Subject: Refill tray of 50 µL tips for our liquid-handling robots

Hello,

Our laboratory customers use up pipette tips by the rack and throw good boxes away with them. We want a refill: a tray of 96 disposable, conductive 50 µL tips that drops into the box they already own. We expect to sell about 500,000 filled trays a year. It is a throw-away item, so it must be cheap, and a full tray should weigh no more than 80 g.

The box has an opening of 121.7 × 79.3 mm, a flat rim 1.2 mm wide and 48 mm of clear depth below the rim. The tray's outline must be 127.76 × 85.48 mm, ±0.25 mm (ANSI/SLAS 1), with the tips 12 by 8 at 9 mm pitch, placed to ANSI/SLAS 4. Users lift it by the long sides. Their fingers should stay off the tips, and they must see which side is the front.

The robot picks up to eight tips at once, one column across the tray. Each channel pushes a steel cone into its tip until it reaches a set force, usually 14 N, adjustable from 10 to 20 N. The cone is 6.0 mm across at its end, chamfered 0.5 mm, and widens by 0.07 mm per mm. Please gauge it before cutting tools. It may stand 0.3 mm off centre, and should stop 5 mm inside the tip, give or take 1 mm. The tips may not sink more than 0.5 mm during pick-up. A seated tip must resist a 4 N pull, yet come off under the ejector tube, which can push 20 N.

Tips are 58 mm long, ±1 mm, and handle 1 to 50 µL without wetting the cone. The lowest 30 mm must stay under 3 mm across to enter 384-well plates. The robot senses liquid electrically through the tip, so we need 30 kΩ or less from socket to point.

Samples are water-based, at 4 to 40 °C, with brief contact with ethanol.

Regards

The designer's answer:

## What the robot and the box demand

The heaviest load is the pick-up: eight channels at 20 N put 160 N on one column across the tray, while the box supports only the edge. I size the tray for 25 N a channel, 200 N in all, to leave a margin. The tips may sink 0.5 mm, so stiffness matters more than strength.

Each tip must grip a smooth cone tightly enough to seal, yet let go under 20 N. It must also conduct through walls thin enough for a 384-well plate. At 48 million tips a year, every feature has to come straight out of a mould.

## A raised deck, stiffened from below

The tips hang by a shoulder under the collar, so the points carry nothing. The collar takes 6.4 mm of the 58 mm length, which leaves 51.6 mm below the shoulder. A deck level with the box rim would need 51.6 mm of depth, and the box has 48. I raise the deck 8.8 mm above the rim. The points then hang 42.8 mm down, with 5.2 mm to spare.

A plain moulded plate is the simplest deck. Take a 79 mm span, let 27 mm of width share the 160 N, and use a modulus of 1,400 MPa. To sag only 0.5 mm the plate needs I = 5 × 160 × 79³ / (384 × 1,400 × 0.5) = 1,470 mm⁴, which is 8.7 mm of thickness. Less its holes, that plate weighs about 55 g. With 27 g of tips it breaks the 80 g limit before it has a flange, and so thick a section cools very slowly.

The material belongs in depth instead. The deck is 1.2 mm thick, and each hole continues down as a sleeve, 15 mm long from the deck's top. The sleeves are 8 mm outside at the root, so neighbours stand 1 mm apart. Ribs 1 mm thick and 13.4 mm deep bridge those gaps both ways, and ties 8.6 mm deep run on to the skirt. I estimate a sag of 0.36 mm at 200 N, still to be tested.

## Seating on the rim

The skirt continues 1.8 mm below the flange as a spigot of 121.4 × 79 mm. It has 0.15 mm of play on each side of the box opening, and a 0.5 mm lead-in.

The flange is 1.6 mm high on the short sides and 3 mm along the long sides. Left solid, the long flanges would be thick lumps beside 1.2 mm walls, and would sink and warp. Pockets core them out, and the 1.2 mm ribs between the pockets, every 4.5 mm, bear on the rim in the same plane as the short flanges. Four corner ears have 2.8 mm holes, and the skirt's corners are cut back to clear them.

## Tips that lie loose

A snap would keep the tips in if the tray tipped over. But a full tray weighs only 0.69 N, so eight snaps of 0.1 N each would lift it out of the box with the tips. The tips therefore rest by gravity. The price is that nothing stops them from falling out of an inverted tray, so the packaging must hold them down.

The neck is 5.5 mm in a 5.8 mm hole, so a tip can shift 0.15 mm each way to meet its cone. The shoulder bears on a ring 0.54 mm wide. At 20 N that is 20 / 11.7 mm² = 1.7 MPa.

## A narrow bead for grip, seal and contact

A smooth socket that touches the cone over its full 5 mm is the obvious fit. With a 0.75 mm wall, 14 N would stretch it by only about 0.01 mm, so a few hundredths of ovality would leak. A narrow bead, 1.1 mm below the rim, concentrates the same force on one ring near the free edge. I estimate 0.04 mm of stretch at 14 N, to be tested.

The bead is 6.23 mm across. The bore behind it has the cone's taper and guides the cone's end, with 0.05 mm of play at the usual 5 mm depth. Moulding should hold the bead to ±0.04 mm. Because the robot stops on force, at 14 N and a friction of 0.2 that error changes the depth by 0.04 / 0.07 = 0.57 mm and hardly changes the grip. A ledge 5.6 mm down stops overtravel. With more force or less friction, a wide bead lets the cone reach the ledge first, which caps the stretch at about 0.04 mm.

The cone's slope is 0.035 a side, so release force = seating force × (friction − 0.035) / (friction + 0.035). At 14 N and a friction of 0.2 that is 9.8 N. Across 10 to 20 N and friction of 0.12 to 0.28, it runs from about 5 to 16 N.

## A thin barrel that still conducts

The barrel grows from 2.1 mm to 2.55 mm across, and the nose tapers to 0.85 mm at the point. Walls are 0.3 mm, thinning to 0.25 mm at the point. Nose and barrel hold 65 µL, so a 50 µL draw rises to about 31 mm, and the cone's end stands at 53 mm.

The orifice is 0.35 mm. Surface tension there can hold 4 × 0.072 / 0.00035 = 820 Pa, or 84 mm of water, well above the 31 mm column.

The tip is medical polypropylene with about 20% conductive carbon black, specified at 50 Ω·cm or less. Length over area adds up to 13.4 per mm in the barrel, 12.1 in the nose and about 4 elsewhere. At 500 Ω·mm that makes 15 kΩ. The filler makes the plastic more brittle, which limits how far the collar may stretch.

## Lifting by hand

Two walls, 1.6 mm thick and 6.4 mm high, rise from the long sides and keep fingers about 3.8 mm away from the collars behind them. At 6 mm high they would leave the collars standing 0.4 mm above them. A row of collars spans 2 × (49.5 + 3.95) = 107 mm, so a wall 93 mm long at the top would stop 7 mm short at each end. Each wall is therefore 110 mm long, which leaves 107.8 mm at full height between its rounded ends.

A V notch would mark the front, but would open a gap to the tips. A groove in the front wall's outer face, 7 mm wide and 0.5 mm deep, marks it instead. The groove is open at the top, so the mould still draws straight.

## Two injection moulds

Both pieces are injection moulded. At half a million trays, nothing else makes these thin shapes cheaply enough.

The tip widens steadily from point to collar, so the outside needs no slides. The bore widens the same way, apart from the bead. A stripper plate pushes the tip off its core pin over that 1.4% undercut. Two opposed gates at the collar feed the thick end first, and the point insert centres the pin and vents the nose. With 64 cavities and a 5 s cycle, 48 million tips take about 1,040 hours.

The tray is plain polypropylene from a two-plate mould, parted at the flange's underside, with a gate at each end. Its bores widen downward, so their pins stand in the core and the tray stays on the ejector side.

Only the pellets are bought. The tray goes into a nest, then a gripper lowers all 96 tips straight down until their shoulders rest, and a camera checks for gaps.

## Check against the brief

- **Outline and grid:** met on nominal sizes, 127.76 × 85.48 mm and 9 mm pitch. Shrinkage is to be tested on first shots.
- **Box:** met on nominal sizes, with 0.15 mm of side play and 5.2 mm under the points. A spigot moulded more than 0.3 mm too long would jam, so first shots must be tried in the box.
- **Mass:** met by calculation, about 70 g.
- **Sinking under eight channels:** to be tested; the estimate is 0.36 mm at 200 N.
- **Cone 0.3 mm off:** met for entry. The mouth catches 0.7 mm, less 0.15 each for tip and spigot play, which leaves 0.4 mm. Seating is to be tested, since a tip that has used up its 0.15 mm of play bears sideways on its sleeve.
- **Seating depth:** to be tested; about 4.15 to 5.6 mm calculated. The cone must be gauged before the core pins are ground.
- **Hold and release:** to be tested; 5 to 16 N calculated.
- **Tip length:** met, 58 mm.
- **50 µL without wetting the cone:** met, with over 20 mm of air.
- **1 µL:** not shown. It fills only the lowest 5.2 mm of the nose, so dosing and the bead's seal must be measured at that volume.
- **Lowest 30 mm:** met, 2.45 mm at the widest.
- **Resistance:** 15 kΩ calculated, to be tested. Unfilled resin would pipette but not sense.
- **Samples, ethanol, 4 to 40 °C:** met by polypropylene.
- **Fingers off the tips:** met along the long sides. The walls stand level with the collars and cover all twelve columns without a gap.
- **Front visible:** met by the groove, though the tray also fits the box reversed.
- **Cheap:** not costed. Resin, moulds, filling and packaging must be priced per tray before release.

Three weak spots remain. A side knock of 0.5 N on a point already gives 0.5 × 8.5 / 0.24 = 18 MPa in the nose, so the packaging must guard it, and then the box. At 20 N and low friction the collar could stretch by 1.4%, which calls for a splitting test. And a 96-channel head would overload a tray held only by its rim; it needs a box with cross walls under the sleeves' ends.

design.py (build123d, millimetres) builds the pieces and their assembly, and ends with product, the parts list, where each made piece names the folder of its shop programs. Its other words: bodies: what moves as one, the first standing still; joints: a tree, each at 0 in the pose drawn; loose: taken away before the rest moves; stops: copies that meet at the end of a range; order: each copy with the way it comes from, and how far; show: about six seconds of the product at work; stands: false if it is held, hung or bolted down; mounted: what a wall, door or bench holds; carries: the load of its use; yearly: how many are made in a year; spec: the ratings, loads, sizes and flows of such a product; tolerances: datums, sizes and fits that matter, by piece.

FILE: design.py
"""Refill tray with 96 conductive 50 uL tips for a liquid-handling robot."""
from math import radians, tan

from build123d import *


# Grid of ANSI/SLAS 4, centred on the footprint: A1 lies 14.38 and 11.24 from the edges
PITCH = 9
COLUMNS, ROWS = 12, 8
GRID_L, GRID_W = PITCH * (COLUMNS - 1), PITCH * (ROWS - 1)

# Tip; heights count from its point
TIP_L = 58
COLLAR_D, COLLAR_H, COLLAR_DRAFT = 7.9, 6.4, 2
BARREL_D = 2.1
BARREL_DRAFT = 0.5  # the least that leaves the mould, on a barrel that is almost parallel
NOSE_D, NOSE_L, STEP_TOP = 1.4, 8.5, 10
POINT_D = 0.85
MOUTH_D, RIM_EDGE = 6.4, 0.15
NECK_D, NECK_END_D, NECK_R = 5.5, 5.3, 0.3
FUNNEL_TOP, FUNNEL_END = 40.5, 36
NECK_WALL, BARREL_WALL, NOSE_WALL = 0.5, 0.3, 0.3
ORIFICE_D = 0.35
SHOULDER = TIP_L - COLLAR_H
TIP_RESIN = "PP medical"
# Level sensing allows 30 kilohm from socket to point; this compound gives 15 at most, and the unfilled resin would not do
COMPOUND = {"base": TIP_RESIN, "filler": "conductive carbon black", "filler_percent": 20, "most_ohm_cm": 50}

# Socket: a narrow bead wedges on the robot's cone, seals and grips; the bore, of the same taper, guides the cone's end
# Each channel seats its cone by force, so a wider or narrower bead changes the depth and not the press; a ledge stops overtravel
CONE_D, CONE_TAPER = 6, 0.07  # the cone at its end, which is chamfered 0.5; assumed, to be gauged on the robot
SEAT_DEPTH, LEDGE_DEPTH = 5, 5.6
BEAD_DEPTH, BEAD_R = 1.1, 0.35  # near the rim, where the collar gives most
BEAD_PRESS, BEAD_TOLERANCE = 0.04, 0.04  # on the diameter; the widest bead has its full press just short of the ledge
BEAD_D = CONE_D + CONE_TAPER * (SEAT_DEPTH - BEAD_DEPTH) - BEAD_PRESS

# Tray; heights count from the underside of its flange
FLANGE_L, FLANGE_W = 127.76, 85.48  # footprint of ANSI/SLAS 1
FLANGE_H, END_FLANGE_H, FLANGE_R = 3, 1.6, 3
EAR_W, EAR_HOLE_D = 6.8, 2.8
SKIRT_L, SKIRT_W, SKIRT_CORNER, SKIRT_R = 121.4, 79, 4, 2
DECK_H = 8.8
GUARD_L, GUARD_H = 110, COLLAR_H  # level with the collars, and at full height past the end columns
GUARD_T, GUARD_R = 1.6, 1
GROOVE_W, GROOVE_DEPTH = 7, 0.5
SLEEVE_D, SLEEVE_L = 8, 15
WALL = 1.2  # skirt and deck
HOLE_D, HOLE_LEAD_IN, LEAD_IN_ANGLE = NECK_D + 0.3, 0.5, 30
RIB_T, RIB_H, TIE_H = 1, 13.4, 8.6
SPIGOT_H, SPIGOT_LEAD_IN = 1.8, 0.5  # centres the tray in a box whose opening is 121.7 x 79.3
DRAFT, CORE_DRAFT = 1, 0.5
ROOT_R = 0.4
EAR_HOLES_L, EAR_HOLES_W = FLANGE_L - 2 * FLANGE_R, FLANGE_W - 2 * FLANGE_R
TRAY_Z = SHOULDER - DECK_H

UPWARD = (Align.CENTER, Align.CENTER, Align.MIN)
DOWNWARD = (Align.CENTER, Align.CENTER, Align.MAX)


def lean(height, angle=DRAFT):
    """How far a drafted face leans over a height."""
    return height * tan(radians(angle))


def tip_places():
    return GridLocations(PITCH, PITCH, COLUMNS, ROWS)


def tip_skin():
    """The outside as (radius, height), from the point up to the rim."""
    return [(d / 2, z) for d, z in (
        (POINT_D, 0),
        (NOSE_D, NOSE_L),
        (BARREL_D, STEP_TOP),
        (BARREL_D + 2 * lean(FUNNEL_END - STEP_TOP, BARREL_DRAFT), FUNNEL_END),
        (NECK_END_D, FUNNEL_TOP),
        (NECK_D, SHOULDER),
        (COLLAR_D - 2 * lean(COLLAR_H, COLLAR_DRAFT), SHOULDER),
        (COLLAR_D, TIP_L - RIM_EDGE),
        (COLLAR_D - 2 * RIM_EDGE, TIP_L))]


def tip_bore():
    """The bore as (radius, height), from the orifice up to the mouth."""
    return [(d / 2, z) for d, z in (
        (ORIFICE_D, 0),
        (NOSE_D - 2 * NOSE_WALL, NOSE_L),
        (BARREL_D - 2 * BARREL_WALL, STEP_TOP + BARREL_WALL),
        (BARREL_D + 2 * lean(FUNNEL_END - STEP_TOP, BARREL_DRAFT) - 2 * BARREL_WALL, FUNNEL_END + BARREL_WALL),
        (NECK_END_D - 2 * NECK_WALL, FUNNEL_TOP + BARREL_WALL),
        (NECK_D - 2 * NECK_WALL, TIP_L - LEDGE_DEPTH),
        (MOUTH_D - CONE_TAPER * LEDGE_DEPTH, TIP_L - LEDGE_DEPTH),
        (MOUTH_D, TIP_L))]


def make_tip():
    with BuildPart() as tip:
        with BuildSketch(Plane.XZ) as section:
            Polygon(*tip_skin(), *reversed(tip_bore()), align=None)
            fillet(section.vertices().sort_by_distance((NECK_D / 2, SHOULDER))[0], NECK_R)
            with Locations((BEAD_D / 2 + BEAD_R, TIP_L - BEAD_DEPTH)):
                Circle(BEAD_R)
        revolve(axis=Axis.Z)
    return tip.part


def skirt_outline(inset=0):
    with BuildSketch() as outline:
        Rectangle(SKIRT_L, SKIRT_W)
        chamfer(outline.vertices(), SKIRT_CORNER)
        fillet(outline.vertices(), SKIRT_R)
        if inset:
            offset(amount=-inset, kind=Kind.INTERSECTION)
    return outline.sketch


def tray_hollow():
    """The room under the deck, and pockets that core out the long flanges between ribs that bear on the box's rim"""
    pocket_w = (FLANGE_W - SKIRT_W) / 2 - WALL
    with BuildPart() as hollow:
        extrude(skirt_outline(WALL), DECK_H - WALL, taper=DRAFT)
        fillet(hollow.edges().group_by(Axis.Z)[-1], ROOT_R)
        with BuildSketch():
            with GridLocations(PITCH / 2, SKIRT_W + pocket_w, 2 * (COLUMNS + 1), 2):
                Rectangle(PITCH / 2 - WALL, pocket_w)
        extrude(amount=FLANGE_H - WALL, taper=DRAFT)
    return hollow.part


def tray_spigot():
    """The skirt goes on below the flange and into the box"""
    with BuildPart() as spigot:
        extrude(skirt_outline(), -SPIGOT_H, taper=DRAFT)
        chamfer(spigot.edges().group_by(Axis.Z)[0], SPIGOT_LEAD_IN)
        extrude(skirt_outline(WALL), -SPIGOT_H, taper=-DRAFT, mode=Mode.SUBTRACT)
    return spigot.part


def tray_hole():
    """One tip's hole: a lead-in, then a bore that widens down the sleeve and so stays on the mould's ejector side."""
    end = DECK_H - SLEEVE_L
    with BuildPart() as hole:
        with BuildSketch(Plane.XZ):
            Polygon((0, end), (HOLE_D / 2 + lean(SLEEVE_L - HOLE_LEAD_IN), end), (HOLE_D / 2, DECK_H - HOLE_LEAD_IN),
                    (HOLE_D / 2 + lean(HOLE_LEAD_IN, LEAD_IN_ANGLE), DECK_H), (0, DECK_H), align=None)
        revolve(axis=Axis.Z)
    return hole.part


def tray_guard(grooved):
    """A wall that carries the skirt's long face on up beside the collars."""
    face = SKIRT_W / 2 - lean(DECK_H)
    with BuildPart() as guard:
        with BuildSketch(Plane.XY.offset(DECK_H)):
            with Locations((0, GUARD_T / 2 - face)):
                Rectangle(GUARD_L, GUARD_T)
        extrude(amount=GUARD_H, taper=DRAFT)
        fillet(guard.edges().group_by(Axis.Z)[-1].group_by(SortBy.LENGTH)[0], GUARD_R)
        if grooved:
            # Open at the top and wider there, so that it leaves the mould
            with BuildSketch(Plane.XY.offset(DECK_H)):
                with Locations((0, -face)):
                    Rectangle(GROOVE_W, 2 * GROOVE_DEPTH)
            extrude(amount=GUARD_H, taper=-DRAFT, mode=Mode.SUBTRACT)
    return guard.part


def tray_ribs():
    """Ribs from sleeve to sleeve and lower ties on to the skirt, standing on their roots"""
    root_d = (SLEEVE_D + HOLE_D) / 2
    with BuildPart() as ribs:
        with BuildSketch():
            with GridLocations(PITCH, PITCH, COLUMNS - 1, ROWS):
                Rectangle(PITCH - root_d, RIB_T)
            with GridLocations(PITCH, PITCH, COLUMNS, ROWS - 1):
                Rectangle(RIB_T, PITCH - root_d)
        extrude(amount=RIB_H, taper=CORE_DRAFT)
        with BuildSketch():
            with GridLocations(0, PITCH, 1, ROWS):
                Rectangle(SKIRT_L - WALL, RIB_T)
            with GridLocations(PITCH, 0, COLUMNS, 1):
                Rectangle(RIB_T, SKIRT_W - WALL)
            Rectangle(GRID_L + root_d, GRID_W + root_d, mode=Mode.SUBTRACT)
        extrude(amount=TIE_H, taper=CORE_DRAFT)
    return ribs.part


def make_tray():
    under_deck = Plane((0, 0, DECK_H - WALL), x_dir=(1, 0, 0), z_dir=(0, 0, -1))
    drop = SLEEVE_L - WALL
    guards = [tray_guard(grooved=True), tray_guard(grooved=False).rotate(Axis.Z, 180)]
    hollow, spigot, hole, ribs = tray_hollow(), tray_spigot(), tray_hole(), tray_ribs()
    with BuildPart() as tray:
        # Flange: low on the short sides, full height along the long sides and their pierced ears
        with BuildSketch():
            RectangleRounded(FLANGE_L, FLANGE_W, FLANGE_R)
        extrude(amount=END_FLANGE_H, taper=DRAFT)
        with BuildSketch():
            RectangleRounded(FLANGE_L, FLANGE_W, FLANGE_R)
            Rectangle(FLANGE_L, FLANGE_W - 2 * EAR_W, mode=Mode.SUBTRACT)
        extrude(amount=FLANGE_H, taper=DRAFT)
        with GridLocations(EAR_HOLES_L, EAR_HOLES_W, 2, 2):
            Cone(EAR_HOLE_D / 2, EAR_HOLE_D / 2 + lean(FLANGE_H), FLANGE_H, align=UPWARD, mode=Mode.SUBTRACT)
        # Skirt, deck and guards; the groove marks the front
        extrude(skirt_outline(), DECK_H, taper=DRAFT)
        fillet(tray.edges(Select.NEW).filter_by(Plane.XY), ROOT_R)
        add(guards)
        add(hollow, mode=Mode.SUBTRACT)
        add(spigot)
        # A guide sleeve under each hole; with the ribs they carry the pick-up force to the skirt
        with Locations(under_deck), tip_places():
            Cone(SLEEVE_D / 2, SLEEVE_D / 2 - lean(drop, CORE_DRAFT), drop, align=UPWARD)
        with tip_places():
            add(hole, mode=Mode.SUBTRACT)
        with Locations(under_deck):
            add(ribs)
    return tray.part


if __name__ == "__main__":
    tray, tip = make_tray(), make_tip()
    assembly = Compound(children=[
        Location((0, 0, TRAY_Z)) * tray,  # Tray-1
        *[place * tip for place in tip_places()],  # Tip
    ])

# Each tip hangs loose, and is named for its place: A1 is at the back on the left
PLACES = {f"{'HGFEDCBA'[k % ROWS]}{k // ROWS + 1}": (f"Tip-{k + 1}", place.position) for k, place in enumerate(tip_places().locations)}
TIPS = [copy for copy, _ in PLACES.values()]
LAST_COLUMN = list(PLACES)[-ROWS:]
MIDDLE_TIPS = TIPS[len(TIPS) // 2:][:ROWS]
CORNER_TIP, CORNER = PLACES["H12"]
SOCKET = [CORNER.X + BEAD_D / 2, CORNER.Y, TIP_L - BEAD_DEPTH]
RIM = [CORNER.X + (COLLAR_D + MOUTH_D) / 4, CORNER.Y, TIP_L]
FRONT_GUARD = [-GUARD_L / 4, -SKIRT_W / 2, SHOULDER]
LIFT, TRAY_LIFT = 60, 50
WEDGE, EJECT = BEAD_PRESS / CONE_TAPER, 4
SEAT_N, MOST_SEAT_N, EJECT_N, PINCH_N = 14, 25, 10, 50
TIP_N, TRAY_N = 0.0028, 0.42
FULL_N = TRAY_N + len(TIPS) * TIP_N

product = {
    "name": "Refill tray of 96 conductive 50 uL robot pipette tips",
    "yearly": 500000,
    "pieces": {
        "Tray": {"folder": "tray", "material": "PP", "finish": "#1f5f3e plastic"},
        "Tip": {"folder": "tip", "material": TIP_RESIN, "compound": COMPOUND, "finish": "black plastic"},
    },
    "tolerances": {"Tip": {"features": [{"at": [BEAD_D / 2, 0, TIP_L - BEAD_DEPTH], "size": [-BEAD_TOLERANCE, BEAD_TOLERANCE]}]}},
    "bodies": {"tray": ["Tray-1"], **{f"tip {name}": [copy] for name, (copy, _) in PLACES.items()}},
    # A tip also turns freely about its axis, and shifts 0.15 each way in its sleeve to meet the cone
    "joints": [{"name": f"lift {name}", "type": "slide", "on": "tray", "moves": f"tip {name}", "at": [at.X, at.Y, SHOULDER],
                "axis": [0, 0, 1], "range": [0, LIFT], "loose": True} for name, (_, at) in PLACES.items()],
    "stops": [{"joint": f"lift {name}", "at": 0, "between": [copy, "Tray-1"]} for name, (copy, _) in PLACES.items()],
    "order": [{"put": ["Tray-1"]}, {"put": TIPS, "from": [0, 0, 1], "travel": LIFT}],
    "show": [
        {"move": {"lift H1": LIFT}, "seconds": 1.2},
        {"move": {"lift H1": 0}, "seconds": 1.2},
        {"move": {f"lift {name}": LIFT for name in LAST_COLUMN}, "seconds": 1.8},
        {"move": {f"lift {name}": 0 for name in LAST_COLUMN}, "seconds": 1.8},
    ],
    # Nothing fastens the tray: its spigot drops into a tip box, sold apart, its flange rests on the rim, and the points hang free
    "stands": False,
    "mounted": ["Tray-1"],
    # On the rim alone it is rated for eight channels at once, each with its own drive; a 96-channel head needs a box with cross walls under the sleeves' ends
    "carries": [{"on": MIDDLE_TIPS, "newtons": ROWS * MOST_SEAT_N}],
    "spec": {
        "size": [FLANGE_L, FLANGE_W, TIP_L],
        "grams": 70,
        "channels": ROWS,
        "most_tip_ohms": 30000,
        "mates": [["Tray-1", "wells 96"], ["Tray-1", "pitch 9"]],
        "wetted": TIPS,
        "meets": ["water", "ethanol"],
        "range_c": [4, 40],
        # Liquid fills only nose and barrel; above it an air cushion reaches the cone
        "flows": [{"of": "water", "bar": 0.1, "in": [CORNER.X, CORNER.Y, NOSE_WALL], "out": [CORNER.X, CORNER.Y, TIP_L - BEAD_DEPTH], "bore": ORIFICE_D}],
        "loads": [{"on": "Tray-1", "newtons": PINCH_N, "way": [0, 1, 0], "at": [*FRONT_GUARD[:2], SHOULDER + GUARD_H / 2]}],
        "acts": [
            {"act": "lift", "mate": "blister", "grip": "Tray-1", "at": FRONT_GUARD, "from": 0, "to": TRAY_LIFT,
             "by": ["weight"], "curve": [[0, 0], [1, FULL_N], [TRAY_LIFT, FULL_N]], "source": "worked"},
            {"act": "lower the tray until its flange rests on the box", "mate": "tip box", "grip": "Tray-1", "at": FRONT_GUARD, "from": TRAY_LIFT, "to": 0,
             "by": ["weight"], "curve": [[TRAY_LIFT, -FULL_N], [1, -FULL_N], [0, 0]], "source": "worked"},
            {"act": "tip on", "mate": "robot's tip cone", "grip": CORNER_TIP, "at": SOCKET, "hold": "Tray-1", "from": 0, "to": SEAT_DEPTH,
             "by": ["the cone wedges into the bead and stretches it"], "curve": [[0, 0], [SEAT_DEPTH - WEDGE, 0], [SEAT_DEPTH, SEAT_N]], "source": "worked"},
            # The robot's cone holds the tip from inside; no finger grips it
            {"act": "draw a tip out of its sleeve", "joint": "lift H12", "grip": CORNER_TIP, "at": SOCKET, "hold": "Tray-1", "from": 0, "to": LIFT,
             "by": ["weight"], "curve": [[0, TIP_N], [LIFT, TIP_N]], "source": "worked"},
            {"act": "tip eject", "mate": "robot's tip cone", "grip": CORNER_TIP, "at": RIM, "from": 0, "to": EJECT,
             "by": ["friction of the bead on the cone"], "curve": [[0, 0], [0.05, EJECT_N], [WEDGE, 0], [EJECT, 0]], "source": "worked"},
            {"act": "take the empty tray out of the box", "mate": "tip box", "grip": "Tray-1", "at": FRONT_GUARD, "from": 0, "to": SLEEVE_L,
             "by": ["weight"], "curve": [[0, 0], [1, TRAY_N], [SLEEVE_L, TRAY_N]], "source": "worked"},
        ],
    },
}
